Subject: Delivery robot with an arm

We make food delivery robots and lease them to cafés, campuses and hotels. Customers keep losing deliveries at lifts and closed doors, so we want a sidewalk delivery robot with a six-axis arm. It should press buttons, load light packets into its own hold and hand them over. We expect to build 200 a year.

It carries 50 kg. Loaded by hand, the hold should take at least 40 litres; at least 30 litres must be within the arm's reach. The arm handles 0.5 kg and packets up to 80 mm thick. Buttons are 900 to 1,100 mm above the floor and up to 500 mm ahead of the nose.

With the arm stowed, the robot must pass an 800 mm lift door with 50 mm to spare on each side. It may be 800 mm long, and weigh 70 kg empty. Drivers should see some part of it at least 1.3 m above the road.

Fully loaded, it keeps up 5 km/h on the flat, climbs and parks on ramps of 1 in 6, and crosses 20 mm sills. It works an eight-hour shift on one charge, in rain too. Our docks charge 24 V-class batteries at 10 A through two sprung contacts, one 30 mm above the other, centred 200 mm above the floor.

It works among the public. It needs an emergency stop to ISO 13850, and no powered door or cover may hurt a hand. If it dies on a pavement, one person must be able to push it aside and take out the food.

This is a premium product: reliability comes before price, but we do watch cost. We do our own assembly and wiring. Like anyone in this trade, we can call on machine shops, foundries, moulders, sheet-metal and plastics firms, printing services, board assemblers and the usual component dealers.

---

I start with the weights. I allow 63 kg for the robot, so with cargo it weighs 113 kg, or 1,109 N. A ramp of 1 in 6 pulls back with 182 N, and rolling adds about 22 N. Four hub motors of 7 N m on 240 mm tyres give 4 × 7 / 0.12 = 233 N continuously. Their 8 N m parking brakes hold 267 N. At 800°/s the wheels run at 1.7 m/s, or 6 km/h.

**Steering and sills**

Skid steering would save the knuckles. But with a 400 mm wheelbase, a 434 mm track and a grip of 0.8, turning on the spot takes 0.8 × 1,109 × 0.2 = 177 N m. That is 818 N at the treads, and the hubs peak at 667 N. So the front wheels steer, through tie rods from one servo. The kingpins stand 42 mm inboard of the tyres' middle. With the brakes on, scrubbing both loaded front tyres takes about 15 N m; the servo gives 12 continuously and 24 at its peak.

Each wheel has a swing arm and a coil-over damper, with 28 mm of wheel travel. The spring is 9 N/mm at a 145 mm lever, which makes 14 N/mm at the wheel, 115 mm out. The hold lies behind the middle, so the rear wheels take 71% of the cargo and sink about 12 mm. That leaves some 8 mm before the bump stops, which is my price for a low, steady body. A 20 mm sill can use that up, so the stops' blow on the arms has to be worked out.

**The arm must not sit on the lid**

An arm in the middle of the roof reaches everything, but then the lid has to lift it. I put it on a fixed front section of roof and hinge the lid behind it. The upper arm is 314 mm, the forearm 305, the wrist to its flange 63 and the gripper 195: 877 mm stretched out. From the shoulder, 990 mm up, the far corner of the tub's floor is 889 mm away, too far for open fingers. A removable aluminium shelf at 400 mm brings that corner to 807 mm, and leaves 35 litres above it. With the shelf out, the tub holds 49 litres.

The shelf is 3 mm sheet on a ledge all round. With 500 N spread over it, I get about 16 MPa and 1.5 mm of sag.

The lidar wants the same place as the arm, so it sits under the arm's plate, which stands 71 mm above the mounting plate. Four 8 mm posts would hide least. But the base joint's 70 N m peak puts 358 N sideways on each, and 358 × 35.5 / 47 = 270 MPa at the tapped ends, against a yield of 276. I keep two posts in front and use two flat legs, 36 × 6.35 mm, behind. They take the twist at about 21 MPa. In exchange, each leg hides some 30° of the lidar's view to the rear quarters; cameras in the flanks and rear cover part of that. Someone standing in the rest could be struck as the robot turns or reverses, so each flank has two ultrasonic range sensors, 340 mm up and 200 mm apart, with beams of 70°. Half a metre out, what neither they nor the lidar see is a strip some 180 mm wide, too narrow to hide a person; close to the body, the flank's camera looks out between them. The controller stops the robot if the path it steers would bring its widest point on that side within 50 mm of what they find. A straight run through a lift door, with 85 mm to spare, goes on.

**Six joints, two sizes**

Planetary gearmotors would be cheaper. Ten arc minutes of play in the base alone, though, moves the fingertips by 0.0029 × 877 = 2.5 mm. I choose strain wave gears of 100 to 1, each on a hollow shaft with its frameless motor, brake and encoder. The tube through the middle has a 7 mm bore, and passes the 3.5 mm harness beside the 2.2 mm camera lead.

Base and shoulder take the large module: 31 N m continuous, 70 peak. The other four take the small one: 14 and 36. Links, modules, gripper and load add up to about 3.1 kg m about the shoulder when the arm is level and straight, or 30 N m. That uses nearly all of the continuous torque, and the elbow is nearly as close at about 13 N m. So a stretched pose is for moving through, and the brakes (0.4 × 100 = 40 N m) hold longer stops. Tipping is no worry: the empty robot resists with at least 618 × 0.2 = 124 N m.

The gripper opens to 90 mm. Its 500 N lead screw works both cranks, and closed it still grips with 250 × 8.5 / 55 = 39 N. It holds without power.

**Frame, skin and rain**

The arm stands on the frame, not on the shells. Bent aluminium plates of 3 mm make a box 200 mm wide between the wheels, with the battery low in the middle. A deck closes it, and eight slotted posts rise to a rim plate. Four of them stand right under the arm.

At 200 a year, a mould for each half-metre panel has few parts to pay for it. I vacuum form the shells in 3 mm ASA, which stands sunlight, and the dark bands in polycarbonate; the walls lean to suit. The frame's sheets are laser cut, and bent where needed. Suspension arms and most arm links are milled, and joint housings turned, because their bearing seats need one axis. Blocks behind the shells are printed. The wheel discs are injection moulded: 800 a year come from one tool. The tub is moulded foam with 1.5° of draft.

The rim plate is a tray. A coaming walls in the hatch, and water leaves by two pipes into the front wheel arches and by scuppers beside the hinges. Cables cross deck and rim through membrane grommets.

**Lid and stop**

A 150 N linear actuator works 116 mm from the hinge: 17 N m. Closing, it has the lid's own 6 N m to help against about 16 N m from the seal. Until the lid is 4 mm from its seal, it reverses at 40 N on its rod. At the front edge that is 40 × 116 / 482 = 10 N, on top of the lid's own 6 / 0.482 = 12 N. Near the hinge a finger would feel far more, so a pressure-sensitive edge there reverses it at 10 N. It ends 92 mm from the hinge, where a finger under the lid's flank would bear (40 × 116 + 6,000) / 92 = 116 N, so it must run on forward. The stop button has two channels, each with its own contactor.

With no power, a key at the rear draws the lid's bolt by a cable, and a hand lifts the lid. Each hub has a brake release lever, reached from under nose or tail.

**Building and servicing**

The side plates go together round the pivot housings, then come pans, suspension, wheels and the loaded deck. Shells, rim, arm stand and roof follow. The battery comes up from below on a tray with four screws; its plug lies under a hatch beneath the tub. Tub, lid and flag go in next. The joints are run in on the bench, then joined from base to wrist with the cables threaded at each step.

**Against the brief**

- Cargo: 50 kg met by calculation; 49 and 35 litres against 40 and 30, met.
- Packets: 90 mm opening against 80, met. Half a kilo: not shown at full stretch, where 30 of 31 N m, and 13 of 14 at the elbow, rest on estimates; the arm must be weighed, and lightened if need be.
- Buttons: 500 mm ahead of the nose is 602 mm from the arm's axis, inside 877 mm; met.
- Width with the arm stowed: 629 mm, from flag bracket to elbow, against 700; met. The elbow overhangs the left flank by 88 mm.
- Length: 724 mm over the stop button against 800, met.
- Mass: 63 kg against 70, an estimate to be weighed.
- Visibility: the flag's mast reaches 1,490 mm against 1,300, met.
- Speed and ramp: 6 km/h, 233 N against 204, brakes 267 against 182; met by calculation.
- Sills: lifting the loaded rear axle over 20 mm takes 657 × 0.066 = 43 N m. Its wheels peak at 40, and the front pair's pull adds up to 33. To be tested, above all in the wet.
- Eight hours: 25.2 V × 35 Ah = 882 Wh allows 110 W on average. That is tight: electronics and lights are rated at 61 W and rolling takes 31, which leaves 18 for losses, brakes, ramps and the arm. Not shown; the shift's duty must be worked out, then tested, and may call for a larger pack.
- Dock: a full load lowers the tail by about 15 mm, which would carry 16 mm strips at the contacts' own heights off them. So the strips are 22 mm tall, with their middles at 192.5 and 222.5 mm. Empty or full, each contact then bears 7.5 mm from its strip's middle, 3.5 mm inside the edge, and 8 mm stay free between the strips; met by calculation for a load in the hold's middle. With its centre 46 mm further back, the contacts reach the strips' edges, so stiffer springs or a loading rule must be settled. The dock's end-of-charge voltage still has to be matched to the pack.
- Rain, emergency stop, lid forces, the flanks' range sensors and pushing a dead robot: to be tested, the lid once its safety edge has been lengthened.
- People near the arm: its fingertips can move at 0.877 × 3.14 = 2.8 m/s, and no limit on speed or contact force is in the model yet; both must be set.
- Price: not costed.

Two tight spots remain. The shoulder fork passes the screw heads below it by an estimated half millimetre, and one shell screw beside a post leaves little room for a hand. Both need checking on the first build. The wrist's bracket also needs a test: if the fingers jam, it comes to about four fifths of its yield.

design.py (build123d, millimetres) builds the pieces and their assembly, and ends with product, the parts list, where each made piece names the folder of its shop programs. Its other words: bodies: what moves as one, the first standing still; joins: how the copies of a body hold; joints: a tree, each at 0 in the pose drawn; stops: copies that meet at the end of a range; loops: pins that close a linkage; couples: gears, screws, belts and cables; rolls: how it runs on the floor; springs: their two ends; cables: drawn only; order: each copy with the way it comes from, and how far; show: about six seconds of the product at work; along: threaded on before the wire is fixed; carries: the load of its use; yearly: how many are made in a year; spec: the ratings, loads, sizes and flows of such a product; drives: what moves each axis; tools: tool points with their payload. Part 1 of 5:

FILE: design.py
"""Sidewalk delivery robot with a six-axis arm. The front faces -y."""
import math
from collections import defaultdict
from contextlib import contextmanager
from functools import cache
from types import SimpleNamespace

from build123d import *


SIDES = (1, -1)


def polar(r, angle):
    return r * math.cos(math.radians(angle)), r * math.sin(math.radians(angle))


def ring_of(d, count, start=0):
    return [polar(d / 2, start + 360 * k / count) for k in range(count)]


def grid(a, b, about=(0, 0)):
    return [(about[0] + i * a, about[1] + j * b) for i in SIDES for j in SIDES]


# ---- Body: plan outline at the widest level, and how far the walls lean in from it
HALF_WIDTH, FRONT_Y, REAR_Y = 262, -351, 355
SIDE_CROWN_R, END_CROWN_R, CORNER_R = 6000, 2000, 60
FRONT_SEAM, REAR_SEAM, ROOF_SEAM, SEAM_GAP = -219, 261, -136, 0.6
SIDE_MID = (FRONT_SEAM + REAR_SEAM) / 2
LEAN = [(80, 2.5), (210, 1.5), (340, 0), (470, 2.8), (600, 12), (730, 27.5)]  # height, inset
WALL, GLUE, FOAM_TAPE = 3, 0.19, 0.8
UNDER = WALL + GLUE  # depth of what is bonded behind a shell
HEM_Z, EDGING, LAP = 258, 12, 11.5  # lower edge of the white shells, dark edge below it, bonded lap above it
ARCH = [(-66, HEM_Z, 118), (-52, 102, 12), (68, 102, 12), (126, HEM_Z, 135)]  # y, z, radius
ARCH_RELIEF_R = 116  # about a front axle at full bump: the steered tyre passes under the edging
SEAM_TAPE_W, EDGE_SEAL, EDGE_GAP, ROOF_SEAL_T = 12, 2, 1.35, 1.5  # tape behind the seams; foam round deck and rim, and the gap that it fills
BAND_FRONT_Z, BAND_SIDE_Z, BAND_TOP = 596, 620, 649
BAND_RISE_X = (220, 232)
STRIP_H, STRIP_W, STRIP_INSET = 10, 12, 17.5
STRIP_END_X, STRIP_SIDE_Y = 162, (-224, 254)
ROOF_Z, ROOF_TOP, ROOF_INSET, ROOF_EDGE_R = 660, 702, (18.5, 26), 25
LID_RELIEF = 4  # the lid's skirt ends above the roof's, and the liner's edge stands back under it as a finger grip
PAD_Y, PAD_W, PAD_L, PAD_TOP, PAD_FLARE = -232, 140, 132, 714, 12
WINDOW_W, WINDOW_H, WINDOW_R, WINDOW_Z = 446, 102, 18, 428
LAMP_X, LAMP_PITCH, LAMP_DOT, LAMP_ROWS = 203, (21, 18.5), (17, 15), (4, 4, 3, 2)  # outer column; rows from below
DISPLAY_W, DISPLAY_H, DISPLAY_R = 112, 80, 16
BEZEL_W, BEZEL_H, BEZEL_Z = 148, 40, 622
EYE_D, FRONT_EYE_X, SIDE_EYE_Z = 16, 120, 634
REAR_EYE_X, DOCK_EYE_Z, RANGE_SENSORS = -70, 246, [(75, 232), (-75, 232)]  # cameras in rear band and tail; x, z on the tail
FLANK_RANGE_Y, FLANK_RANGE_Z = (SIDE_MID - 100, SIDE_MID + 100), 340  # range sensors in each flank watch what the arm's stand hides from the lidar
EDGING_Y = (-305, 310)  # where nose and tail meet the arch edging
NOSE_HALF, NOSE_Z, NOSE_FILLET, NOSE_CORNER = 150, 92, 26, 18
CHIN = [(86, 33), (104, 16), (124, 6), (150, 0.8), (180, 0), (215, 0), (250, 0), (270, 0), (290, 0)]  # height, set-back
BUMPER_W, BUMPER_Z, BUMPER_DEPTH = 214, 150, 6
BACKING_RIB, BACKING_X, BACKING_Z, BACKING_SPAN = 5, (55, 95), (125, 162, 207.5), (100, 262)  # the grid of ribs behind nose and tail
BACKING_BOSS, BACKING_SCREW_X = (41, 66, 18), {-1: 58, 1: 49}  # from x, to x, size; a driver comes straight down on each screw
STOP_AT, KEY_AT, RELEASE_AT, STOP_HOLE, STOP_BLOCK_X = (0, 600), (-70, 600), (70, 600), 22.5, 32  # x, z on the rear shell
CONTACT_Z, CONTACT_PITCH, CONTACT_H, CONTACT_STUD_X, CONTACT_SLEEVE, LUG_T = 207.5, 30, 22, 30, (7, 4.3, 4), 0.8  # charging strips on the tail, which a full load lowers by 15; the dock's contacts stand at 185 and 215
MAST_AT, MAST_D, MAST_FOOT_Z, MAST_TOP, MAST_SCREW_Y = (-269, 236), 8, 545, 1490, 12
MAST_BLOCK_X, MAST_BLOCK_W, MAST_BLOCK_SCREW = -235, 36, (-218, MAST_AT[1])

TALL_BLOCK, SHORT_BLOCK, BLOCK_W = (28, 58, 20), (34, 14, 25), 24  # depth, height, screw from the wall
BAND_BLOCKS = (160, 175, (SIDE_MID - 120, SIDE_MID + 120))  # x in front, x behind, y on the flanks
DECK_BLOCKS = (100, 140, (-175, 175))  # a driver comes straight down on each screw
FRONT_CAMERA_Y, LENS_BACK_Y, LAMP_BOARD_Y, DISPLAY_Y = -328, -323, -316, -350
LAMP_BOARD, LAMP_GRID, LENS_WALL, BOARD = 80, 20, 2, 1.6
LAMP_MID_X = LAMP_X - 1.5 * LAMP_PITCH[0]
PENNANT_H, PENNANT_TIP, FLAG_SLEEVE_D, CLOTH = 118, (116, 70), 12, 0.6

# ---- Chassis
SHEET, THIN_SHEET, PLATE, LEVER = 3.04, 1.9, 6.35, 4.76
FLOOR_Z, DECK_Z, RIM_Z = 90, 270, BAND_TOP - SHEET
FLOOR_TOP, DECK_TOP = FLOOR_Z + SHEET, DECK_Z + SHEET
FRAME_X, FRAME_Y, FLANGE, FLANGE_SCREW_X = 100, 286, 26, 85
PAN_END, PAN_STOP_Z = FRAME_Y + 2 * SHEET + 0.5, (104, 259)  # between these heights the pans' end walls bear on the side plates
DECK_SCREW_Y, PAN_SCREW_Y, TRAY_SCREW_Y, TRAY_HALF, CLINCH_HOLE = (-250, -110, 70, 250), (110, 250), (-50, 50), 80, 6.4
FLOOR_SCREW_Y = [*TRAY_SCREW_Y, *(s * y for s in SIDES for y in PAN_SCREW_Y)]
HATCH_X, HATCH_Y, HATCH_SCREW_Y = 93, (95, 225), (115, 205)
TIE_WINDOW, LOOM_Z, PAN_LOOM_Z = (-180, -120, 140, 215), 225, 220
TRUNK_HOLE, LOOM_HOLE, KEY_LEAD_HOLE, POD_HOLE, EDGE_LEAD_HOLE = 50, 40, 20, 16, 10
# The grommets in deck and rim are closed by a membrane, which grips each cable: x, y and the cable's diameter
TRUNK_WAYS = {"arm": (-14, 5, 5.8), "computer": (-7, -9, 5), "coil A": (-1, 10, 4), "coil B": (4, -2, 4), "supply": (10, 9, 4), "bus": (12, -9, 4)}
RIM_WAYS = {"arm": (-12, 8, 5.8), "gateway": (-2, 14, 3.5), "lidar": (-9, -10, 5), "aerial": (0, -13, 3), "tapes": (9, -10, 4)}
REAR_WAYS, EDGE_LEAD_D = {"key": (-4, -2.5, 3), "camera": (0, 4.5, 3), "range": (4, -2.5, 3.5)}, 2
POD_X, POD_Y, POD_HALF, POD_Z, POD_FLANGE = (103, 251), 3, 63, 95, 24
POD_MID_X, POD_SCREW, POD_CABLE_Z = sum(POD_X) / 2, (55, POD_HALF + 13), 215
POST_THREAD, ARM_POSTS, CORNER_POSTS = 20, grid(62, 57.5, (0, -222.5)), [(205, -160), (-205, -160), (105, 314), (-105, 314)]
DECK_LOOM, REAR_LOOM, RIM_LOOM, EDGE_LOOM, SPEAKER_AT = (0, -235), (0, 322), (0, -205), (80, 308), (0, -318)
WEEP_HOLES = [(s * 243, POD_Y) for s in SIDES]  # over the pods, out of the tyres' spray
TUB_X, TUB_Y, TUB_R, TUB_WALL, TUB_DRAFT, TUB_PLAY = 190, (-122, 288), 30, 8, 1.5, 0.5  # the hatch; the tub holds 49 litres
SHELF_Z, LEDGE, SHELF_GRIP = 400, 8, (120, 25)  # the fingertips reach 393 or lower all over the shelf; x and size of its finger holes
BATTERY, BATTERY_SCREWS, SOCKET_AT, SOCKET, PLUG_L = (146, 136, 154), grid(50, 55), (40, 190), (24, 10), 40
FUSE_BOX, CHOPPER, CHOPPER_Z, CHOPPER_SCREWS = (66, 60, 40), (110, 50, 30), 162, grid(45, 15)
CONTACTOR, CONTACTORS, PRECHARGE, PRECHARGE_AT = (44, 40, 50), [(-40, 124), (-40, 167)], (44, 16, 16), (8, 178)
FUSE_AT, CONVERTER_AT, COMPUTER_AT, CONTROLLER_AT = (37, 135), (0, 225), (-150, -240), (157, -247)
SMALL_UNIT_SCREWS, CONVERTER_SCREWS, COMPUTER_SCREWS, DRIVER_SCREWS = [(-14, 0), (14, 0)], grid(45, 25), grid(40, 50), grid(45, 35)
CONTROLLER, CONTROLLER_SCREWS, CONTROLLER_LIFT, PLUG_PITCH = (108, 100), grid(27, 29), 12, 13.5
CASE, CASE_WALL, CASE_R, CASE_GASKET = (130, 122, 56), 4, 6, (3, 2)  # the controller's case; its gasket, free and squeezed
CASE_SCREWS, ENTRY, ENTRY_Z = grid(CASE[0] / 2 - CASE_R, CASE[1] / 2 - CASE_R), (96, 20), 40.5
PLUG_ROWS = {(38, 36): {"supply": 4, "coil A": 4, "coil B": 4, "bus": 4, "stop A": 3, "lift": 4, "stop B": 3},  # y on the board, height in the cable entry: each cable's diameter
             (-42, 45): {"speaker": 3, "host": 3.5, "tapes": 4, "lamps": 3, "lock": 3, "range": 3.5, "edge": EDGE_LEAD_D}}
CONTROLLER_PLUGS = {name: ((k - 3) * PLUG_PITCH, y, z, d) for (y, z), row in PLUG_ROWS.items() for k, (name, d) in enumerate(row.items())}
LAMP_PLUG, DRIVER_PLUGS = (-30, 30), {"shaft": (3, 15), "link": (3, -15), "motor": (-16, 0), "brake": (14.5, -6.8), "encoder": (14, 5.4)}
SOCKET_MOUTH = 4.2  # harness and motor sockets open toward the middle of the driver board, which is kept free for their plugs
GNSS_AT, TAPE_X, TAPE_Y, SIDE_TAPE_Y, CORNER_LAMP_R, CORNER_LAMP_L = (140, -230), 227, (-313, 320.8), 45, 22, 30

# ---- Wheels, suspension and steering
AXLE_Z, AXLE_Y, HUB_X = 120, 200, 198
TYRE_D, TYRE_W, RIM_D, TYRE_MID, TYRE_STRETCH, RIM_WELL, TREADS = 240, 62, 182, 19, 2, 3, 22  # TYRE_MID: from the hub's face
HUB_SCREWS, DISC_SCREWS, DISC_SEAT, DISC_RIM, DISC_TOP = grid(24, 9), ring_of(22, 3), 41, 45, 60
BRAKE_LEVER, BRAKE_LEVER_Z, BRAKE_LEVER_ARC, BRAKE_RELEASE = (74, 20), (2, 6), 35, 25  # its reach, outward and inboard; half its foot and its swing, in degrees
RING_D, RING_T, CAP_D, CAP_T = (169, 180), 3, 38, 2
PIVOT_Y, PIVOT_D, ARM_X, ARM_H, BEAM_W = 85, 20, (101, 121), 32, 26
ARM_EYE_X = ARM_X[1] - 4  # the arm is set back under its pivot's washer, which the steered tyre passes
PIVOT_BUSH, PIVOT_BUSH_X, PIVOT_COLLAR_D, PIVOT_PLAY = (23, 30, 1.5, 16.5), (15, 95), 26, 0.05  # outside, flange, its thickness, length; the seats of an arm's two bushes
PIVOT_SHIM, CIRCLIP, PIVOT_WASHER = (28, 1), (19, 1.2, 1.3), (23, 8.4, 4)  # DIN 988; DIN 471: groove, thickness, groove's width; DIN 6340
BUSH_OVER = 0.12  # a plastic bush's bore over its nominal size as sold; pressed in, it closes to E10
PIVOT_CLIP_X = PIVOT_BUSH_X[0] - PIVOT_BUSH[2] - PIVOT_PLAY - PIVOT_SHIM[1]
HOUSING_W, HOUSING_TOP, HOUSING_FOOT_X, HOUSING_WINDOW = 30, 153, 72, 19  # the cross-member that carries the pivots
HOUSING_EAR_SCREWS, HOUSING_FOOT_SCREWS = [(s * 8, HOUSING_TOP - 7) for s in SIDES], [(s * 60, 6) for s in SIDES]
ARM_L, DAMPER_ARM, KINGPIN_X, KINGPIN_D, KINGPIN_L = AXLE_Y - PIVOT_Y, 145, 175, 12, 55
DAMPER_L, DAMPER_EYE, SEAT, BUMP, DROOP = 135, 12, 24, 10, 4  # BUMP, DROOP: degrees of the arm
SPRING_D, SPRING_WIRE, SPRING_FREE, SPRING_COILS = 32, 3.5, 100, 8
BRACKET_SCREW_Y, CLIP_AT, CLIP_REACH, MOTOR_CABLE_D = 17, (115, 35), 9, 7  # the clip holds a front motor's cable on its arm, clear of the steered tyre
KNUCKLE_WEB, KNUCKLE_TOP, KNUCKLE_GAP, LEVER_SCREWS = 14, 33, ARM_H / 2 + 1.2, [(18.5, 20), (18.5, -20)]
STEER_ARM, PITMAN_X, STEER, HORN_T = (-15, 50), 13, 27, 6
LEVER_Z, BALL_W = AXLE_Z + KNUCKLE_TOP, 18
SERVO_TOP = LEVER_Z - HORN_T - 0.1
BALL_Z, SERVO_SCREWS, HORN_SCREWS = LEVER_Z + LEVER + BALL_W / 2, grid(25, 25), ring_of(20, 4, 45)

# ---- Lid
LINER, COAMING_H, SEAL_H, SEAL_W, LID_AXIS, LID_OPEN = 6, 6, 5.8, 9.5, (346, 654.5), 80
LEAF_W, LEAF_X, LEAF_SCREWS = 16, 145, (-38, -26)
ROOF_RIB_Y, LID_RIB_Y, SEAL_WALL = ROOF_SEAM - 2 * SEAM_GAP - LINER, (ROOF_SEAM + 1, 18, 171), 1.2
GUTTER_X, GUTTER_W, GUTTER_WALL, DRAIN_X, DRAIN = 229.5, 16, 3, 219, (12, 9)
LINER_INSET, SAFETY_EDGE_H, SCUPPER = ROOF_INSET[0] + WALL + 1.15, 3.8, 11
GUTTER_Y = TUB_Y[0] - SEAL_W - GUTTER_W / 2
DRAINS, DRAIN_END = [(s * DRAIN_X, GUTTER_Y) for s in SIDES], DECK_Z - 6
LIFT_X, LIFT_FOOT, LIFT_HEAD = 215, (40, 288), (215, 650)
LIFT_L, LIFT_PIN_L, LUG_W, LUG_SCREW = math.dist(LIFT_FOOT, LIFT_HEAD), 10, 9.53, 11
LIFT_STROKE, LIFT_PISTON = 170, (141, 153)  # the end of the stroke is the open lid's stop; the piston's faces, from the foot, with the lid shut
LOCK_X, LOCK_Y, LOCK_Z, LOCK_THROW, STRIKER_Y, STRIKER_T = -214, -62, 632, 12, -69, 7.94
STRIKER_EYE, STRIKER_RISE, BOLT_NOSE = 10, 0.6, 2  # the bolt's tapered nose finds its eye 2.4 off, and lets the lid rise by 0.4
LOCK_SCREWS = [(LOCK_X, LOCK_Y + 12), (LOCK_X, LOCK_Y + 44)]

# ---- Arm stand
ARM_Y, LIDAR_Y, LIDAR_D, LIDAR_TOP = -249, -240, 65, (753, 763)
MOUNT_TOP, STAND_Z = ROOF_TOP - WALL, 770
STAND_TOP, STAND_R, STAND_BACK = STAND_Z + PLATE, 58, -160
STAND_POSTS, STAND_POST_D = [(42, -274), (-42, -274)], 8
LEG_X, LEG_Y, LEG_W, LEG_SCREW = 50, -203, 36, 11
LEG_SCREWS, LIDAR_SCREWS = grid(LEG_X, LEG_SCREW, (0, LEG_Y)), grid(17, 17, (0, LIDAR_Y))
ROOF_SCREWS, ARM_LOOM, GASKET_T = grid(92, 25, (0, -220)), (-14, -188), 6
BOX_HALF, BOX_BACK, BOX_TOP, BOX_SCREWS, AERIAL_AT = 28, -165, 850, [(22, -171), (-22, -171)], (12, -184)

# ---- Arm: base, shoulder, upper arm roll, elbow, wrist, tool roll
TUBE_D, BASE_D, BASE_TOP, BASE_WAIST, BASE_CABLE_Z = 77, 106, 890, 850, 826
BASE_SCREWS, SCOOP_Z, SCOOP_D = [(s * x, y) for x, y in (polar(45.5, -52), polar(45.5, 38)) for s in SIDES], 790, 13
NECK_R, FOOT_D, FOOT_T = 4.9, 74, 4.5  # the fork passes over the heads of the foot's screws
BLUE_D, BLUE_H, BLUE_FLOOR, PILOT_D, PILOT = 80, 12, 6, 35, 1
BLUE_TOP, SHOULDER_Z, ROLL_X, ELBOW_X = 946, 990, 179, 314
WRIST_AT, TOOL_Z, FLANGE_T = (23, -157), 930, 7
LIP, LIP_D, EAR_GAP, EAR_PLATE, EAR_CAP = 3.5, 48, 0.5, 5, 1.52
SHOULDER_R, SHOULDER_HALF, ELBOW_R, ELBOW_HALF, WRIST_R = 38, 26, 36, 23, 37
NECK_SCREWS, ROLL_SCREWS = grid(13, 30), grid(18, 18)
SMALL_PIN, LARGE_PIN, TIGHT, EASY = (3, 8), (4, 10), -0.02, 0.02  # dowels, and their reamed holes: tight in one piece, easy in the other
PIN_HOLES = [round(d + fit, 2) for d, _ in (SMALL_PIN, LARGE_PIN) for fit in (TIGHT, EASY)]
BASE_DROP = 4  # the arm's base slides in under the control box, and drops so far onto its dowels
LINK_PINS, BASE_PINS, TOOL_PINS = ring_of(58, 2), ring_of(90, 2), [(16.5, 14), (-16.5, -14)]
BASE_PIN_DEPTH, BASE_SLOT = 5, (6, 4.05)  # one dowel places the arm's base; the other clocks it, in a slot that points at the first
RIM_W, JOINT_SEAL_T, JOINT_SEAL_SEAT, EAR_SLOT = 2.75, 2, 0.9, 4.8
POCKET_SEAL_X, POCKET_SEAL_T, POCKET_LEADS = 51, 4, (14, 10)
ELBOW_DRAIN_X, ELBOW_DRAIN_D = 43, 6.5  # under the elbow's cable way, where rain gathers while the arm is stowed
HARNESS_D, CAMERA_LEAD_D = 3.5, 2.2
POCKET_HALF, POCKET_FLOOR, ROOT_WALL, RIB = 25.6, 24.5, 5, 9
BEAM, BEAM_LEAVES, BEAM_BEND_R, CHANNEL_W = (48, 42), 120, 60, 30  # the forearm
BEAM_TOP_R, BEAM_FILLET, BEAM_RUN_OUT = 17, 6.5, (42, 70)
WRIST_PLATE, WRIST_COVER_R, WRIST_COVER_L, WRIST_LEAD_X = (31.5, 37), 33, 21, -2.5

# ---- Joint modules
JOINT_SIZES = {  # a size 17 and a size 14 strain wave cup set, each with its motor and output bearing; slip: the housing's clearance in its link, before its coat
    "Large": dict(od=70, slip=0.05, bearing=64, race=42, race_bolts=57, spline=60, width=6.5, bolts=54, count=12, teeth=43.18, cup=21.4, boss=27.2, boss_bolts=19, boss_screw=(5, 10), stack=14),
    "Small": dict(od=62, slip=0.12, bearing=55, race=35, race_bolts=48, spline=50, width=6, bolts=44, count=6, teeth=35.56, cup=18.5, boss=23, boss_bolts=17, boss_screw=(4, 8), stack=8)}
RACE, OUTER_RACE, WEB, WINDING, STATOR_D, BACK_D, BRAKE_D, BRAKE_L = 7, (1.5, 10), 6, 4, 50, 62, 46, 7
RACE_SEAT_D, JOURNAL_OVER, HUB_D, FLAT, SHIM = 24.02, 0.01, 15.04, 7, 0.2  # H7 and m5 for the 6802 C3: the front one is bonded, the rear one floats; hubs are bonded, and driven by a flat
JOURNAL_D, BALL_RACE_D, BALL_RACE_W, DRUM_D, WIRE_TUBE, BOARD_GAP = 15, 24, 5, 26, (9, 7), 3
ROLLER_Z, ROLLER, RACE_BOLT_Z, SPLINE_BOLT, HEAD_BORE, CUP_BORE, CUP_PILOT = -4.2, 2, -4.7, 20, 5.8, 11, 2.8
BRAKE_HUB, HUB_Z, DISC_Z, BRAKE_AIR = 18, (-0.2, -3.2), (-0.9, -2.3), 0.1  # levels behind the module's back face
SHAFT_END, ENCODER_FACE, ENCODER_HEAD_T, TUBE_BUSH = -4.7, -6.5, 1, (12, 3)
MODULE_PINS, PLATE_PIN_HOLE = ring_of(56, 2, 125), 3.2  # the bearing plate is centred by its spigot alone, and these dowels pass it with play
TURNED_PINS = [(x, -y) for x, y in MODULE_PINS]  # of a module that faces the other way
OUTPUT_SCREWS, MOUNT_SCREWS = ring_of(28, 6, 30), grid(21.4, 18)
BRAKE_CIRCLE, BRAKE_GRIP, BRAKE_PIN = 40, 3.5, (3, 10)  # the brake has its own screws, and two dowels that also clock the encoder's head
BRAKE_SLOT = (3.5, BRAKE_PIN[0] + EASY)  # brake and encoder head take one dowel in a hole, and the other in a slot that points at it
BOARD_SCREWS, BRAKE_SCREWS, BRAKE_PINS = ring_of(BRAKE_CIRCLE, 3), ring_of(BRAKE_CIRCLE, 3, 60), ring_of(BRAKE_CIRCLE, 2, 90)
LEADS = {"motor": (21, 217, 3), "brake": (22.3, -22, 1.5), "encoder": (22.3, 22, 1.5)}  # radius, angle, diameter: each lies in notches, inside the board's rim
MOUNT_RINGS = {"Small": MOUNT_SCREWS, "Large": [*MOUNT_SCREWS, *grid(*polar(28, 70))]}
END_OUTPUT_SCREWS, SIDE_OUTPUT_SCREWS = [p for p in OUTPUT_SCREWS if abs(p[0]) < 1], [p for p in OUTPUT_SCREWS if abs(p[0]) > 1]
GEAR_RATIO = 100

# ---- Gripper and wrist camera, from the tool flange
GRIP_L, GRIP_HALF, GRIP_H, GRIP_WALL, GRIP_BACK, PALM_END, PALM_HALF = 84, 25, 42, 5, 4.5, 123, 31
CRANK_AT, GUIDE_AT, LINK_L, LINK_R, CRANK_ARM, CRANK_ANGLE = (106, 24), (116, 10), 55, 4, 14, -142.5
GRIP_ANGLE, GRIP_OPEN, LINK_Z, PIN_D, FINGER_L, PAD_T = 45, 55, 9.5, 3, 40, 2
GRIP_SIDE_SCREWS = {3: [(18, 10), (33, 10), (18, -8)], 4: [(66, 8), (66, -8)]}
CROSS_HALF, LEAD_EXIT_X, LEAD_EXIT_D, SIDE_HEAD_BORES = 6, 9.5, 6, {3: 6.2, 4: 8}
PALM_SCREWS = grid(29, GRIP_HALF - GRIP_WALL / 2, (45, 0))
CAMERA, CAMERA_SCREW, WRIST_CAMERA_AT, BRACKET_SCREWS, BRACKET_T = (90, 25, 25), 22.5, (6, -70), [(5.5, 26), (-5.5, 26)], 7  # camera, bracket and screw heads pass the wrist's boss as the tool rolls

# ---- Sketch and hole helpers
UP, DOWN, RIGHT, LEFT, BACK, FORE = (0, 0, 1), (0, 0, -1), (1, 0, 0), (-1, 0, 0), (0, 1, 0), (0, -1, 0)
ON_FLOOR, HANGING = (Align.CENTER, Align.CENTER, Align.MIN), (Align.CENTER, Align.CENTER, Align.MAX)
PITCH = {2: 0.4, 2.5: 0.45, 3: 0.5, 4: 0.7, 5: 0.8, 6: 1, 8: 1.25, 10: 1.5, 12: 1.75}
CLEAR = {2: 2.4, 2.5: 2.9, 3: 3.4, 4: 4.5, 5: 5.5, 6: 6.6, 8: 9, 10: 11, 12: 13}
SUNK_HEAD = 2.24  # ISO 10642: head over thread diameter


def outline(corners, plane=Plane.XY):
    """A face through corners (u, v) or (u, v, radius); a negative radius is a chamfer."""
    points, runs = [Vector(c[0], c[1]) for c in corners], []
    for k, corner in enumerate(corners):
        here, r = points[k], corner[2] if len(corner) > 2 else 0
        a, b = (points[k - 1] - here).normalized(), (points[(k + 1) % len(points)] - here).normalized()
        half = math.acos(max(-1, min(1, a.dot(b)))) / 2
        if r > 0:
            runs.append([here + a * (r / math.tan(half)), here + (a + b).normalized() * (r / math.sin(half) - r), here + b * (r / math.tan(half))])
        else:
            runs.append([here - a * r, here - b * r] if r else [here])
    edges = []
    for run, following in zip(runs, runs[1:] + runs[:1]):
        if len(run) > 1:
            edges.append(Edge.make_three_point_arc(*run) if len(run) == 3 else Edge.make_line(*run))
        if (following[0] - run[-1]).length > 1e-6:
            edges.append(Edge.make_line(run[-1], following[0]))
    return plane * Face(Wire(edges))


def panel(u0, u1, v0, v1, r=0, plane=Plane.XY):
    return outline([(u0, v0, r), (u1, v0, r), (u1, v1, r), (u0, v1, r)], plane)


def disc(d, at=(0, 0), plane=Plane.XY):
    return plane * Face(Wire.make_circle(d / 2, Plane((*at, 0))))


def at_x(x):
    return Plane.YZ.offset(x)


def at_y(y):
    return Plane.XZ.offset(-y)


def at_z(z):
    return Plane.XY.offset(z)


def sector(start, end, z):
    """A fan about the Z axis between two angles."""
    return outline([(0, 0), *(polar(100, a) for a in (start, (start + end) / 2, end))], at_z(z))


def block(x0, x1, y0, y1, z0, z1):
    return Solid.make_box(abs(x1 - x0), abs(y1 - y0), abs(z1 - z0), Plane((min(x0, x1), min(y0, y1), min(z0, z1))))


def prism(face, way, length):
    return Solid.extrude(face, Vector(way) * length)


def turned(profile):
    """The body that a profile of (radius, z) corners sweeps about Z."""
    return Solid.revolve(outline(profile, Plane.XZ), 360, Axis.Z)


def plain(d, depth):
    return [(d / 2, 0), (d / 2, depth)]


def tapped(d, depth):
    """A blind thread, drilled three pitches deeper."""
    core = math.ceil((d - PITCH[d]) * 20 - 0.01) / 40
    return [*plain(d, depth), (core, depth), (core, depth + 3 * PITCH[d])]


def reamed(d, depth):
    """A blind reamed hole, drilled 1 deeper."""
    core = round(d - 0.2, 1) / 2
    return [*plain(d, depth), (core, depth), (core, depth + 1)]


def cleared(d, depth):
    return plain(CLEAR[d], depth)


def sunk(d, depth):
    head, r = SUNK_HEAD * d / 2, CLEAR[d] / 2
    return [(head, 0), (r, head - r), (r, depth)]


def counterbored(d, head_d, head_depth, depth):
    return [*plain(head_d, head_depth), (CLEAR[d] / 2, head_depth), (CLEAR[d] / 2, depth)]


def drill(points, way, profile):
    """Holes of a profile (radius, depth) from points along way, in the part being built."""
    tool = turned([(0, 0), *profile, (0, profile[-1][1])])
    add([Plane(point, z_dir=way) * tool for point in points], mode=Mode.SUBTRACT)


def level(points, z):
    return [(x, y, z) for x, y in points]


def across(points, x):
    return [(x, y, z) for y, z in points]


def facing(points, y):
    return [(x, y, z) for x, z in points]


def mirrored(part, plane=Plane.YZ):
    with BuildPart() as other:
        add(mirror(part, plane, mode=Mode.PRIVATE))
    return other.part


# ---- The body's surfaces
def corner_centre(end):
    """Centre of a corner arc of the plan; end is -1 in front and 1 behind."""
    x, y = 0, FRONT_Y if end < 0 else REAR_Y
    crown = y - end * END_CROWN_R
    for _ in range(20):
        x = HALF_WIDTH - SIDE_CROWN_R + math.sqrt((SIDE_CROWN_R - CORNER_R) ** 2 - (y - SIDE_MID) ** 2)
        y = crown + end * math.sqrt((END_CROWN_R - CORNER_R) ** 2 - x * x)
    return Vector(x, y), Vector(0, crown)


def plan(inset, z=0, shift=0):
    """The body's outline of eight arcs, inset all round, at height z."""
    flip, ends = lambda p: Vector(-p.X, p.Y), []
    for end, apex in ((-1, FRONT_Y + inset), (1, REAR_Y - inset)):
        centre, crown = corner_centre(end)
        out, side = (centre - crown).normalized(), (centre - Vector(HALF_WIDTH - SIDE_CROWN_R, SIDE_MID)).normalized()
        ends.append([Vector(0, apex), *(centre + way * (CORNER_R - inset) for way in (out, (out + side).normalized(), side))])
    (f, f0, f1, f2), (r, r0, r1, r2), flank = *ends, Vector(HALF_WIDTH - inset, SIDE_MID)
    right = [(f0, f1, f2), (f2, flank, r2), (r2, r1, r0)]
    arcs = [(flip(f0), f, f0), *right, (r0, r, flip(r0)), *([flip(p) for p in arc[::-1]] for arc in right[::-1])]
    return Pos(0, shift, z) * Face(Wire([Edge.make_three_point_arc(*arc) for arc in arcs]))


def lean(z):
    """How far the wall stands in from the plan at height z."""
    return sum(inset * math.prod((z - other) / (h - other) for other, _ in LEAN if other != h) for h, inset in LEAN)


@cache
def hull(depth):
    """All that lies deeper than depth under the outer skin."""
    return Solid.make_loft([plan(inset + depth, z).outer_wire() for z, inset in LEAN])


@cache
def chin(depth, end):
    """The same for nose and tail, which curve under."""
    return Solid.make_loft([plan(lean(z) + depth, z, -end * back * (1 + (depth - UNDER) / 62)).outer_wire() for z, back in CHIN])


def wall_at(x, y, z, depth):
    """The point at depth under the skin, and the level direction inward; the coordinate that is sought is given as +-inf."""
    inset = lean(z) + depth
    if math.isinf(x):
        side, centre = math.copysign(1, x), Vector(math.copysign(1, x) * (HALF_WIDTH - SIDE_CROWN_R), SIDE_MID, z)
        point = Vector(centre.X + side * math.sqrt((SIDE_CROWN_R - inset) ** 2 - (y - SIDE_MID) ** 2), y, z)
    else:
        end = math.copysign(1, y)
        centre = corner_centre(end)[1] + Vector(0, 0, z)
        point = Vector(x, centre.Y + end * math.sqrt((END_CROWN_R - inset) ** 2 - x * x), z)
    return point, (centre - point).normalized()


def rear_seat(x, z):
    """The plane that touches the rear shell at x, z; it looks outward."""
    point, inward = wall_at(x, math.inf, z, 0)
    return Plane(point, x_dir=Vector(UP).cross(inward), z_dir=Vector(UP) * (lean(z + 0.5) - lean(z - 0.5)) - inward)


def skin(region, depth=0):
    """One wall thickness of the body, from depth inward, within a region."""
    return (hull(depth) & region) - hull(depth + WALL)


def arch(offset_by):
    """The side view of what lies above the wheel arches, grown by offset_by."""
    face = outline([(-500, HEM_Z), *ARCH, (500, HEM_Z), (500, 800), (-500, 800)], at_x(0))
    return Face(face.outer_wire().offset_2d(offset_by - 7).offset_2d(7)) if offset_by else face


def band_edge(z_far, gap=0):
    """The front view between the band's stepped lower edge, raised by gap, and the level z_far."""
    a, b = (x - gap / 2 for x in BAND_RISE_X)
    half = [(a, BAND_FRONT_Z + gap, 14), (b, BAND_SIDE_Z + gap, 5), (300, BAND_SIDE_Z + gap), (300, z_far)]
    return prism(outline([*half, *((-c[0], *c[1:]) for c in half[::-1])], at_y(FRONT_SEAM - SEAM_GAP)), FORE, 200)


def window_outline(grow, y=-400):
    return panel(-WINDOW_W / 2 - grow, WINDOW_W / 2 + grow, WINDOW_Z - WINDOW_H / 2 - grow, WINDOW_Z + WINDOW_H / 2 + grow, WINDOW_R + grow, at_y(y))


def display_outline(grow, y):
    return panel(-DISPLAY_W / 2 - grow, DISPLAY_W / 2 + grow, WINDOW_Z - DISPLAY_H / 2 - grow, WINDOW_Z + DISPLAY_H / 2 + grow, DISPLAY_R + grow, at_y(y))


def stadium(w, h, z, y):
    return panel(-w / 2, w / 2, z - h / 2, z + h / 2, h / 2, at_y(y))


def lamp_dots(side):
    return [(side * (LAMP_X - column * LAMP_PITCH[0]), WINDOW_Z + (row - 1.5) * LAMP_PITCH[1]) for row, count in enumerate(LAMP_ROWS) for column in range(count)]


def lamp_prisms(side, grow, length):
    w, h = LAMP_DOT[0] / 2 + grow, LAMP_DOT[1] / 2 + grow
    return [prism(panel(x - w, x + w, z - h, z + h, 3.5 + grow, at_y(-400)), BACK, length) for x, z in lamp_dots(side)]


# ---- Shells: formed from sheet and routed
def make_front_shell():
    with BuildPart() as shell:
        add(skin(band_edge(HEM_Z)))
        extrude(window_outline(0), 120, dir=BACK, mode=Mode.SUBTRACT)
    return shell.part


def make_rear_shell():
    with BuildPart() as shell:
        add(skin(block(-300, 300, REAR_SEAM + SEAM_GAP, 400, HEM_Z, BAND_SIDE_Z)))
        for seat in (rear_seat(*at) for at in (STOP_AT, KEY_AT, RELEASE_AT)):
            drill([seat.offset(2).origin], -seat.z_dir, plain(STOP_HOLE, 8))
    return shell.part


@cache
def make_left_panel():
    with BuildPart() as side:
        add(skin(prism(arch(0), RIGHT, 300) & block(200, 300, FRONT_SEAM, REAR_SEAM, 0, BAND_SIDE_Z)))
        drill([(300, y, FLANK_RANGE_Z) for y in FLANK_RANGE_Y], LEFT, plain(EYE_D + 0.5, 100))
    return side.part


def make_right_panel():
    with BuildPart() as side:
        add(mirrored(make_left_panel()))
        drill([(-300, MAST_AT[1] + s * MAST_SCREW_Y, MAST_FOOT_Z + 20) for s in SIDES], RIGHT, cleared(4, 100))
    return side.part


@cache
def make_left_edging():
    with BuildPart() as edging:
        strip = prism(arch(EDGING), RIGHT, 300) - prism(arch(-LAP), RIGHT, 300)
        add(skin(strip & block(200, 300, *EDGING_Y, 0, 400), WALL + FOAM_TAPE))
        extrude(disc(2 * ARCH_RELIEF_R, shifted([polar(ARM_L, 180 - BUMP)], (-PIVOT_Y, AXLE_Z))[0], at_x(200)), 100, dir=RIGHT, mode=Mode.SUBTRACT)
    return edging.part


def make_right_edging():
    return mirrored(make_left_edging())


@cache
def make_left_edging_tape():
    with BuildPart() as tape:
        strip = prism(arch(-1.5), RIGHT, 300) - prism(arch(1 - LAP), RIGHT, 300)
        add(hull(WALL) & strip & block(200, 300, FRONT_SEAM + 1, REAR_SEAM - 1, 0, 400))
        add(hull(WALL + FOAM_TAPE), mode=Mode.SUBTRACT)
    return tape.part


def make_right_edging_tape():
    return mirrored(make_left_edging_tape())


def make_seam_tape():  # behind a seam between two shells; drawn in the middle of the flank
    with BuildPart() as tape:
        add(hull(WALL) & block(200, 300, SIDE_MID - SEAM_TAPE_W / 2, SIDE_MID + SEAM_TAPE_W / 2, DECK_TOP + 0.2, RIM_Z - 0.2))
        add(hull(WALL + FOAM_TAPE), mode=Mode.SUBTRACT)
    return tape.part


def apron(end):
    """The front view of nose or tail, as far as the edging."""
    half = [(NOSE_HALF, NOSE_Z, NOSE_CORNER), (NOSE_HALF, HEM_Z - EDGING, NOSE_FILLET), (300, HEM_Z - EDGING), (300, HEM_Z + LAP)]
    seam = EDGING_Y[end > 0] + end * SEAM_GAP
    return prism(outline([*half, *((-c[0], *c[1:]) for c in half[::-1])], at_y(seam)), (0, end, 0), 200)


def nose_form(depth):
    """The nose with its sunk bumper field, from depth inward."""
    grow = (depth - UNDER) * 1.2
    rims = [panel(-BUMPER_W / 2 - g, BUMPER_W / 2 + g, 20, BUMPER_Z + g, r + grow, at_y(y)).outer_wire() for y, by, r in ((-352, 10, 28), (-329, -6, 12), (-300, -26, 12)) for g in [grow + by]]
    return chin(depth, -1) - (Solid.make_loft(rims, ruled=True) - chin(depth + BUMPER_DEPTH, -1))


def make_nose():
    with BuildPart() as nose:
        add(nose_form(UNDER) & apron(-1))
        add(nose_form(UNDER + WALL), mode=Mode.SUBTRACT)
    return nose.part


def contact_studs():
    return grid(CONTACT_STUD_X, CONTACT_PITCH / 2, (0, CONTACT_Z))


def make_tail():
    with BuildPart() as tail:
        add(chin(UNDER, 1) & apron(1))
        add(chin(UNDER + WALL, 1), mode=Mode.SUBTRACT)
        drill(facing(contact_studs(), 400), FORE, plain(CONTACT_SLEEVE[0] + 0.3, 100))
        drill(facing([(0, DOCK_EYE_Z), *RANGE_SENSORS], 400), FORE, plain(EYE_D + 0.5, 100))
    return tail.part


def backing_screws(end):
    return [(s * BACKING_SCREW_X[end], end * (PAN_END + BACKING_BOSS[2] / 2)) for s in SIDES]


def backing(end, inside):
    """A grid of ribs that is bonded behind nose or tail. It bears on the pan's end wall, and is screwed to the deck."""
    wall, far, half, (x0, x1, boss) = end * (PAN_END + 0.1), end * 400, BACKING_RIB / 2, BACKING_BOSS
    with BuildPart() as ribs:
        add([block(s * x - half, s * x + half, wall, far, *BACKING_SPAN) for s in SIDES for x in BACKING_X])
        add([block(-BACKING_X[1], BACKING_X[1], wall, far, z - half, z + half) for z in BACKING_Z])
        add([block(s * x0, s * x1, wall, wall + end * boss, DECK_Z - boss, DECK_Z) for s in SIDES])
        add(inside, mode=Mode.INTERSECT)
        drill(level(backing_screws(end), DECK_Z), DOWN, plain(3.1, 14))
    return ribs.part


def make_nose_backing():
    return backing(-1, nose_form(UNDER + WALL + 0.1))


def make_tail_backing():  # its top rib runs between the charging strips
    gable = lambda size: [(-size, PAN_END), (size, PAN_END), (0, PAN_END + size)]
    with BuildPart() as ribs:
        add(backing(1, chin(UNDER + WALL + 0.1, 1)))
        extrude(outline(gable(34), at_z(BACKING_Z[-1])), BACKING_RIB, both=True, mode=Mode.SUBTRACT)  # cable ways
        extrude(outline([(y, z + RANGE_SENSORS[0][1]) for z, y in gable(15)], at_x(0)), BACKING_X[0] + BACKING_RIB, both=True, mode=Mode.SUBTRACT)
    return ribs.part


def make_front_band():
    with BuildPart() as band:
        add(skin(band_edge(BAND_TOP - GLUE, GLUE)))
        extrude(stadium(BEZEL_W, BEZEL_H, BEZEL_Z, -400), 120, dir=BACK, mode=Mode.SUBTRACT)
        drill([(FRONT_EYE_X, -400, BEZEL_Z)], BACK, plain(EYE_D + 0.5, 120))
    return band.part


def make_side_band():
    with BuildPart() as band:
        add(skin(block(200, 300, FRONT_SEAM, REAR_SEAM, BAND_SIDE_Z + GLUE, BAND_TOP - GLUE)))
        drill([(300, SIDE_MID, SIDE_EYE_Z)], LEFT, plain(EYE_D + 0.5, 100))
    return band.part


def make_rear_band():
    with BuildPart() as band:
        add(skin(block(-300, 300, REAR_SEAM + SEAM_GAP, 400, BAND_SIDE_Z + GLUE, BAND_TOP - GLUE)))
        drill([(REAR_EYE_X, 400, SIDE_EYE_Z)], FORE, plain(EYE_D + 0.5, 100))
    return band.part


def make_headlight_window():
    with BuildPart() as window:
        add(skin(prism(window_outline(8), BACK, 130), UNDER))
        add([*lamp_prisms(1, 0.3, 120), *lamp_prisms(-1, 0.3, 120)], mode=Mode.SUBTRACT)
        extrude(display_outline(0.3, -400), 120, dir=BACK, mode=Mode.SUBTRACT)
    return window.part


@cache
def roof_form(depth, below=0):
    """Roof and lid as one dome, from depth inward; below carries the skirt on downward."""
    slope = (ROOF_INSET[1] - ROOF_INSET[0]) / (ROOF_TOP - ROOF_Z)
    with BuildPart() as dome:
        loft([plan(ROOF_INSET[0] + depth + slope * (z - ROOF_Z), z) for z in (ROOF_Z - below, ROOF_TOP - depth)], ruled=True)
        fillet(dome.faces().sort_by(Axis.Z)[-1].edges(), ROOF_EDGE_R - depth)
    return dome.part

def pad_form(depth):
    """The raised pad under the arm's stand."""
    rims = []
    for z in (ROOF_TOP - 8, PAD_TOP - depth):
        g = PAD_FLARE * (PAD_TOP - z) / (PAD_TOP - ROOF_TOP) - depth * 1.41
        rims.append(panel(-PAD_W / 2 - g, PAD_W / 2 + g, PAD_Y - PAD_L / 2 - g, PAD_Y + PAD_L / 2 + g, 30 + g, at_z(z)).outer_wire())
    return Solid.make_loft(rims, ruled=True)


def make_roof():
    with BuildPart() as roof:
        add(roof_form(0) & block(-300, 300, -400, ROOF_SEAM - 2 * SEAM_GAP, 600, 800))
        add(pad_form(0))
        add(roof_form(WALL, 5).fuse(pad_form(WALL)), mode=Mode.SUBTRACT)
        for points, d in (([(0, LIDAR_Y)], LIDAR_D + 1.5), (STAND_POSTS, STAND_POST_D + 1.5), ([ARM_LOOM], 10), (ROOF_SCREWS, CLEAR[4])):
            drill(level(points, PAD_TOP + 1), DOWN, plain(d, 30))
        for x in (LEG_X, -LEG_X):
            extrude(panel(x - 5, x + 5, LEG_Y - LEG_W / 2 - 2, LEG_Y + LEG_W / 2 + 2, 3.5, at_z(MOUNT_TOP)), 20, dir=UP, mode=Mode.SUBTRACT)
    return roof.part


def make_roof_seal():  # between the roof's skirt and the light strips, squeezed by a third
    z = ROOF_Z - ROOF_SEAL_T
    with BuildPart() as seal:
        extrude((plan(ROOF_INSET[0], z) - plan(ROOF_INSET[0] + WALL, z)) & panel(-300, 300, -400, ROOF_SEAM - 2 * SEAM_GAP, 0, at_z(z)), ROOF_SEAL_T, dir=UP)
    return seal.part


def make_lid():
    with BuildPart() as lid:
        add(roof_form(0) & block(-300, 300, ROOF_SEAM, 400, ROOF_Z + LID_RELIEF, 800))
        add(roof_form(WALL, 5), mode=Mode.SUBTRACT)
    return lid.part


def make_lid_liner():
    with BuildPart() as liner:
        extrude(plan(LINER_INSET, ROOF_Z) & panel(-300, 300, ROOF_SEAM + 1, 400, 0, at_z(ROOF_Z)), LINER, dir=UP)
        drill(level([*leaf_screws(1), *lug_screws(LIFT_HEAD[0]), *striker_screws()], ROOF_Z), UP, cleared(4, LINER))
    return liner.part


def make_safety_edge():  # along the hinge side and round both its corners, where the lift's current would not tell of a finger
    with BuildPart() as edge:
        extrude((plan(ROOF_INSET[0], ROOF_Z) - plan(LINER_INSET, ROOF_Z)) & panel(-300, 300, STRIP_SIDE_Y[1], 400, 0, at_z(ROOF_Z)), SAFETY_EDGE_H, dir=UP)
    return edge.part


def tub_outline(grow, z):
    return panel(-TUB_X - grow, TUB_X + grow, TUB_Y[0] - grow, TUB_Y[1] + grow, max(TUB_R + grow, 11), at_z(z))


def make_roof_rib():  # three make lid and liner one stiff box; a fourth closes the roof, and leads the seam's water down to the gutter
    slope, low, top = (ROOF_INSET[1] - ROOF_INSET[0]) / (ROOF_TOP - ROOF_Z), ROOF_Z + LINER, ROOF_TOP - UNDER
    flank = wall_at(math.inf, ROOF_RIB_Y, ROOF_Z, ROOF_INSET[0] + UNDER - lean(ROOF_Z))[0].X
    half = [(flank - slope * LINER, low), (flank - slope * (top - ROOF_Z), top, ROOF_EDGE_R - UNDER)]
    with BuildPart() as rib:
        extrude(outline([*half, *((-c[0], *c[1:]) for c in half[::-1])], at_y(0)), LINER, dir=BACK)
    return rib.part


def rim_slots():
    """Where the lift and the striker pass the rim."""
    (x, y), seat = (LIFT_X, LIFT_HEAD[0]), at_z(BAND_TOP)
    return [outline([(x - 15, y - 24, 2), (x + 10.3, y - 24, 5), (x + 10.3, y + 10, 5), (x + 6.5, y + 18, 5), (x + 6.5, y + 48, 5), (x - 15, y + 48, 2)], seat),
            panel(LOCK_X - 10.5, LOCK_X + 12, STRIKER_Y - 7, STRIKER_Y + 6, 2, seat)]


def make_coaming():  # walls in every opening of the rim, and shuts off the room under the roof; the rest of the rim runs to the drains and the scuppers
    front, seat = GUTTER_Y - GUTTER_W / 2, at_z(BAND_TOP)
    with BuildPart() as frame:
        extrude(tub_outline(SEAL_W, BAND_TOP), COAMING_H, dir=UP)
        extrude(panel(-GUTTER_X, GUTTER_X, front - GUTTER_WALL, front, 0, seat), COAMING_H, dir=UP)
        extrude(panel(-GUTTER_WALL, GUTTER_WALL, front, front + GUTTER_W, 0, seat), COAMING_H, dir=UP)
        extrude([Face(slot.outer_wire().offset_2d(GUTTER_WALL)) for slot in rim_slots()], COAMING_H, dir=UP)
        extrude([tub_outline(0, BAND_TOP), *rim_slots()], COAMING_H, dir=UP, mode=Mode.SUBTRACT)
    return frame.part


def make_drain_pipe():  # from an end of the gutter into a front wheel arch
    return sleeve(*DRAIN, BAND_TOP - DRAIN_END)


def make_lid_seal():  # a hollow D profile, 7.5 high when free, here as it lies under the shut lid: its 1560 take 60 N to flatten by a third, 16 N m of the lift's 17 and the lid's own 6
    foot = BAND_TOP + COAMING_H
    with BuildPart() as seal:
        for inset, mode in ((0, Mode.ADD), (SEAL_WALL, Mode.SUBTRACT)):
            frame = prism(tub_outline(SEAL_W - inset, foot + inset) - tub_outline(inset, foot + inset), UP, SEAL_H - 2 * inset)
            add(frame.fillet(4 - inset, frame.faces().sort_by(Axis.Z)[-1].edges()), mode=mode)
    return seal.part


def tub_section(depth, z):
    return tub_outline(-TUB_PLAY - depth - math.tan(math.radians(TUB_DRAFT)) * (BAND_TOP + COAMING_H - z), z)


def tub_form(depth, floor, top, r):
    """The tub from depth inward, between two levels."""
    with BuildPart() as form:
        loft([tub_section(depth, z) for z in (floor, top)], ruled=True)
        fillet(form.faces().sort_by(Axis.Z)[0].edges(), r)
    return form.part


def tub_hollow():
    """Below the shelf the wall is thicker by its ledge."""
    ledge = SHELF_Z - SHEET
    return tub_form(TUB_WALL, ledge, BAND_TOP + COAMING_H + 1, 1).fuse(tub_form(TUB_WALL + LEDGE, DECK_TOP + TUB_WALL, ledge, 8))


def make_cargo_tub():  # lifts out for washing, and opens the way to all that is above the deck
    heads = [(x, y) for x, y in (*flange_screws(DECK_SCREW_Y + HATCH_SCREW_Y), *pod_screws()) if abs(x) < POD_MID_X and y > DECK_SCREW_Y[1]]
    with BuildPart() as tub:
        add(tub_form(0, DECK_TOP, BAND_TOP + COAMING_H, 16))
        add(tub_hollow(), mode=Mode.SUBTRACT)
        drill(level(heads, DECK_TOP), UP, [(7, 0), (5.5, 3.2)])
    return tub.part


def make_cargo_shelf():  # the floor that the arm loads; it lifts out for a tall load that is put in by hand
    with BuildPart() as shelf:
        extrude(tub_section(TUB_WALL + 1.2, SHELF_Z - SHEET), SHEET, dir=UP)
        drill([(s * SHELF_GRIP[0], sum(TUB_Y) / 2, SHELF_Z) for s in SIDES], DOWN, plain(SHELF_GRIP[1], SHEET))
    return shelf.part


# ---- Light strips, lamps and what sits behind the band
def light_strip(x0, x1, y0, y1):
    with BuildPart() as strip:
        extrude((plan(STRIP_INSET, BAND_TOP) - plan(STRIP_INSET + STRIP_W, BAND_TOP)) & panel(x0, x1, y0, y1, 0, at_z(BAND_TOP)), STRIP_H, dir=UP)
    return strip.part


def make_front_light_strip():
    return light_strip(-STRIP_END_X + 0.4, STRIP_END_X - 0.4, -400, 0)


def make_side_light_strip():
    return light_strip(200, 300, STRIP_SIDE_Y[0] + 0.4, STRIP_SIDE_Y[1] - 0.4)


def make_rear_light_strip():  # beside each hinge it leaves a scupper for the rim
    return light_strip(-LEAF_X + LEAF_W + SCUPPER, LEAF_X - LEAF_W - SCUPPER, 0, 400)


def make_front_indicator():
    return light_strip(STRIP_END_X, 300, -400, STRIP_SIDE_Y[0])


def make_rear_indicator():
    return light_strip(LEAF_X + LEAF_W + 7, 300, STRIP_SIDE_Y[1], 400)


def lamp_screws(side):
    return [(side * (LAMP_MID_X + s * LAMP_GRID), WINDOW_Z - s * LAMP_GRID) for s in SIDES]


@cache
def make_left_lamp_lens():
    with BuildPart() as lens:
        add(hull(UNDER + WALL + 0.1) & block(LAMP_MID_X - 43, LAMP_MID_X + 43, -400, LENS_BACK_Y, WINDOW_Z - 40, WINDOW_Z + 40))
        add([dot & block(0, 300, wall_at(x, -math.inf, z, 1.5)[0].Y, 0, 0, 600) for dot, (x, z) in zip(lamp_prisms(1, 0, LENS_BACK_Y + 400), lamp_dots(1))])
        w, h = (size / 2 - LENS_WALL for size in LAMP_DOT)
        for x, z in lamp_dots(1):  # a light well behind each dot leaves a thin opal face
            extrude(panel(x - w, x + w, z - h, z + h, 3, at_y(wall_at(x, -math.inf, z, 1.5)[0].Y + LENS_WALL)), 30, dir=BACK, mode=Mode.SUBTRACT)
        for x, z in lamp_screws(1):
            extrude(disc(7, (x, z), at_y(LENS_BACK_Y)), LAMP_BOARD_Y - BOARD - LENS_BACK_Y, dir=BACK)
        drill(facing(lamp_screws(1), LAMP_BOARD_Y - BOARD), FORE, plain(2.3, 9))
    return lens.part


def make_right_lamp_lens():
    return mirrored(make_left_lamp_lens())


def make_lamp_board():
    with BuildPart() as board:
        extrude(panel(-LAMP_BOARD / 2, LAMP_BOARD / 2, -LAMP_BOARD / 2, LAMP_BOARD / 2, 4), BOARD)
        drill([(s * LAMP_GRID, -s * LAMP_GRID, 0) for s in SIDES], UP, plain(3.2, BOARD))
    return board.part


def make_display():
    with BuildPart() as display:
        extrude(display_outline(0, DISPLAY_Y), 15, dir=BACK)
        add(prism(display_outline(5, DISPLAY_Y), BACK, 18) & hull(UNDER + WALL + 0.1))
    return display.part


def make_camera_bezel():
    w, h, depth = CAMERA
    with BuildPart() as bezel:
        add(prism(stadium(BEZEL_W - 0.6, BEZEL_H - 0.6, BEZEL_Z, FRONT_CAMERA_Y + 4), FORE, 30) & hull(-0.5))
        add(prism(stadium(BEZEL_W + 5, BEZEL_H + 5, BEZEL_Z, FRONT_CAMERA_Y + 4), FORE, 30) & hull(WALL + 0.1))
        extrude(stadium(w + 6, h + 6, BEZEL_Z, FRONT_CAMERA_Y), depth + 3, dir=BACK)
        loft([stadium(w + 10, h + 2, BEZEL_Z, FRONT_CAMERA_Y), stadium(BEZEL_W + 6, BEZEL_H - 3, BEZEL_Z, FRONT_CAMERA_Y - 11)], ruled=True, mode=Mode.SUBTRACT)
        extrude(stadium(w + 0.6, h + 0.6, BEZEL_Z, FRONT_CAMERA_Y - 1), depth + 1, dir=BACK, mode=Mode.SUBTRACT)
        drill([(s * CAMERA_SCREW, FRONT_CAMERA_Y + depth, BEZEL_Z) for s in SIDES], BACK, cleared(3, 3))
        drill([(0, FRONT_CAMERA_Y + depth, BEZEL_Z)], BACK, plain(12, 3))
    return bezel.part


def depth_camera():
    """It looks along +z, from z = 0."""
    w, h, depth = CAMERA
    with BuildPart() as camera:
        extrude(panel(-w / 2, w / 2, -h / 2, h / 2, h / 2), -depth)
        fillet(camera.faces().sort_by(Axis.Z)[0].edges(), 3)
        extrude(panel(-w / 2 + 2, w / 2 - 2, -h / 2 + 2, h / 2 - 2, h / 2 - 2), -1.5, mode=Mode.SUBTRACT)
        drill([(s * CAMERA_SCREW, 0, -depth) for s in SIDES], UP, plain(3, 6))
    return camera.part


def make_front_camera():
    return depth_camera()


def make_wrist_camera():
    return depth_camera()


def make_camera_glass():
    w, h, _ = CAMERA
    with BuildPart() as glass:
        extrude(panel(-w / 2 + 2, w / 2 - 2, -h / 2 + 2, h / 2 - 2, h / 2 - 2), -1.5)
        drill([(x, 0, 0) for x in (-30, -17, 0, 31)], DOWN, plain(8, 0.6))
    return glass.part


def make_small_camera():
    with BuildPart() as camera:
        add(turned([(0, -0.8), (4, -0.8), (5, 0.5), (EYE_D / 2, 0.5, 1), (EYE_D / 2, -4.2), (10.5, -4.2), (10.5, -16), (0, -16)]))
    return camera.part


def make_range_sensor():
    with BuildPart() as sensor:
        add(turned([(0, 0.5), (EYE_D / 2, 0.5, 1), (EYE_D / 2, -4.2), (10.5, -4.2), (10.5, -22), (0, -22)]))
    return sensor.part


def make_light_tape():
    with BuildPart() as tape:
        extrude(panel(-100, 100, -2, 2), 8)
    return tape.part


def make_corner_lamp():
    with BuildPart() as lamp:
        extrude(panel(-CORNER_LAMP_L / 2, CORNER_LAMP_L / 2, -2, 2), 8)
    return lamp.part


def corner_lamp_place(side, end):
    """Behind a yellow corner; +x runs along the corner toward the flank."""
    centre, way = corner_centre(end)[0], Vector(side, end).normalized()
    return Plane(Vector(side * centre.X, centre.Y, BAND_TOP) + way * CORNER_LAMP_R, x_dir=(side, -end, 0), z_dir=UP)


def wall_block(size, rise):
    """A block that is bonded to the inside of a shell, on z = 0; +x points inward, and the wall comes in by rise over its height."""
    depth, height, _ = size
    return prism(outline([(0.1, 0), (depth + rise, 0), (depth + rise, height), (rise + 0.1, height)], at_y(-BLOCK_W / 2)), BACK, BLOCK_W)


def band_block_rise():
    return lean(RIM_Z) - lean(RIM_Z - TALL_BLOCK[1])


def make_band_block():
    rise = band_block_rise()
    with BuildPart() as piece:
        add(wall_block(TALL_BLOCK, rise))
        extrude(outline([(6, -1), (50, -1), (50, TALL_BLOCK[1] - 10), (rise + TALL_BLOCK[0], TALL_BLOCK[1] - 16)], at_y(-20)), 40, dir=BACK, mode=Mode.SUBTRACT)
        drill([(rise + TALL_BLOCK[2], 0, TALL_BLOCK[1])], DOWN, plain(3.1, 14))
    return piece.part


def make_deck_block():
    with BuildPart() as piece:
        add(wall_block(SHORT_BLOCK, 0))
        drill([(SHORT_BLOCK[2], 0, 0)], UP, cleared(5, SHORT_BLOCK[1]))
    return piece.part


def block_places(blocks, z):
    """For each shell, where its two blocks stand at height z."""
    front, rear, flank = blocks
    spots = {"front": [(s * front, -math.inf) for s in SIDES], "rear": [(s * rear, math.inf) for s in SIDES], "left": [(math.inf, y) for y in flank], "right": [(-math.inf, y) for y in flank]}
    return {shell: [Plane(point, x_dir=inward, z_dir=UP) for point, inward in (wall_at(x, y, z, WALL) for x, y in points)] for shell, points in spots.items()}


def stop_block_places(z):
    """Two more band blocks take the blow on the stop button."""
    return [Plane(point, x_dir=inward, z_dir=UP) for point, inward in (wall_at(s * STOP_BLOCK_X, math.inf, z, WALL) for s in SIDES)]


def deck_block_screws():
    return [tuple(p.from_local_coords((SHORT_BLOCK[2], 0, 0)))[:2] for places in block_places(DECK_BLOCKS, DECK_TOP).values() for p in places]


def band_block_screws():
    foot, pilot = RIM_Z - TALL_BLOCK[1], (band_block_rise() + TALL_BLOCK[2], 0, 0)
    return [*(tuple(p.from_local_coords(pilot))[:2] for places in (*block_places(BAND_BLOCKS, foot).values(), stop_block_places(foot)) for p in places), MAST_BLOCK_SCREW]


# ---- Flag, stop button and charging strips
def make_mast_bracket():
    x, y = MAST_AT
    with BuildPart() as bracket:
        extrude(outline([(x - 10, y - 24, 8), (x + 30, y - 24), (x + 30, y + 24), (x - 10, y + 24, 8)], at_z(MAST_FOOT_Z)), 40, dir=UP)
        add(hull(-0.25), mode=Mode.SUBTRACT)
        drill([(x, y, MAST_FOOT_Z + 40)], DOWN, plain(MAST_D + 0.2, 35))
        drill([(x - 10, y + s * MAST_SCREW_Y, MAST_FOOT_Z + 20) for s in SIDES], RIGHT, counterbored(4, 8, 16, 40))
    return bracket.part


def make_mast_block():  # behind the panel, it takes the mast's moment to the rim
    (x, y), face = MAST_BLOCK_SCREW, MAST_BLOCK_X
    with BuildPart() as backing:
        extrude(outline([(-260, MAST_FOOT_Z), (face, MAST_FOOT_Z), (face, MAST_FOOT_Z + 34), (x + 7, RIM_Z - 16), (x + 7, RIM_Z), (-260, RIM_Z)], at_y(y - MAST_BLOCK_W / 2)), MAST_BLOCK_W, dir=BACK)
        add(hull(WALL + 0.1), mode=Mode.INTERSECT)
        drill([(face, y + s * MAST_SCREW_Y, MAST_FOOT_Z + 20) for s in SIDES], LEFT, cleared(4, 20))
        drill([(x, y, RIM_Z)], DOWN, plain(3.1, 14))
    return backing.part


def make_mast():
    with BuildPart() as mast:
        Cylinder(MAST_D / 2, MAST_TOP - MAST_FOOT_Z - 5, align=ON_FLOOR)
    return mast.part


def make_flag_sleeve():
    with BuildPart() as sleeve:
        Cylinder(FLAG_SLEEVE_D / 2, PENNANT_H, align=ON_FLOOR)
        Hole(MAST_D / 2 + 0.1)
    return sleeve.part


def make_pennant():
    with BuildPart() as pennant:
        extrude(outline([(0, 0), (*PENNANT_TIP, 1), (45, 92, 150), (0, PENNANT_H - 3)]), CLOTH)
    return pennant.part
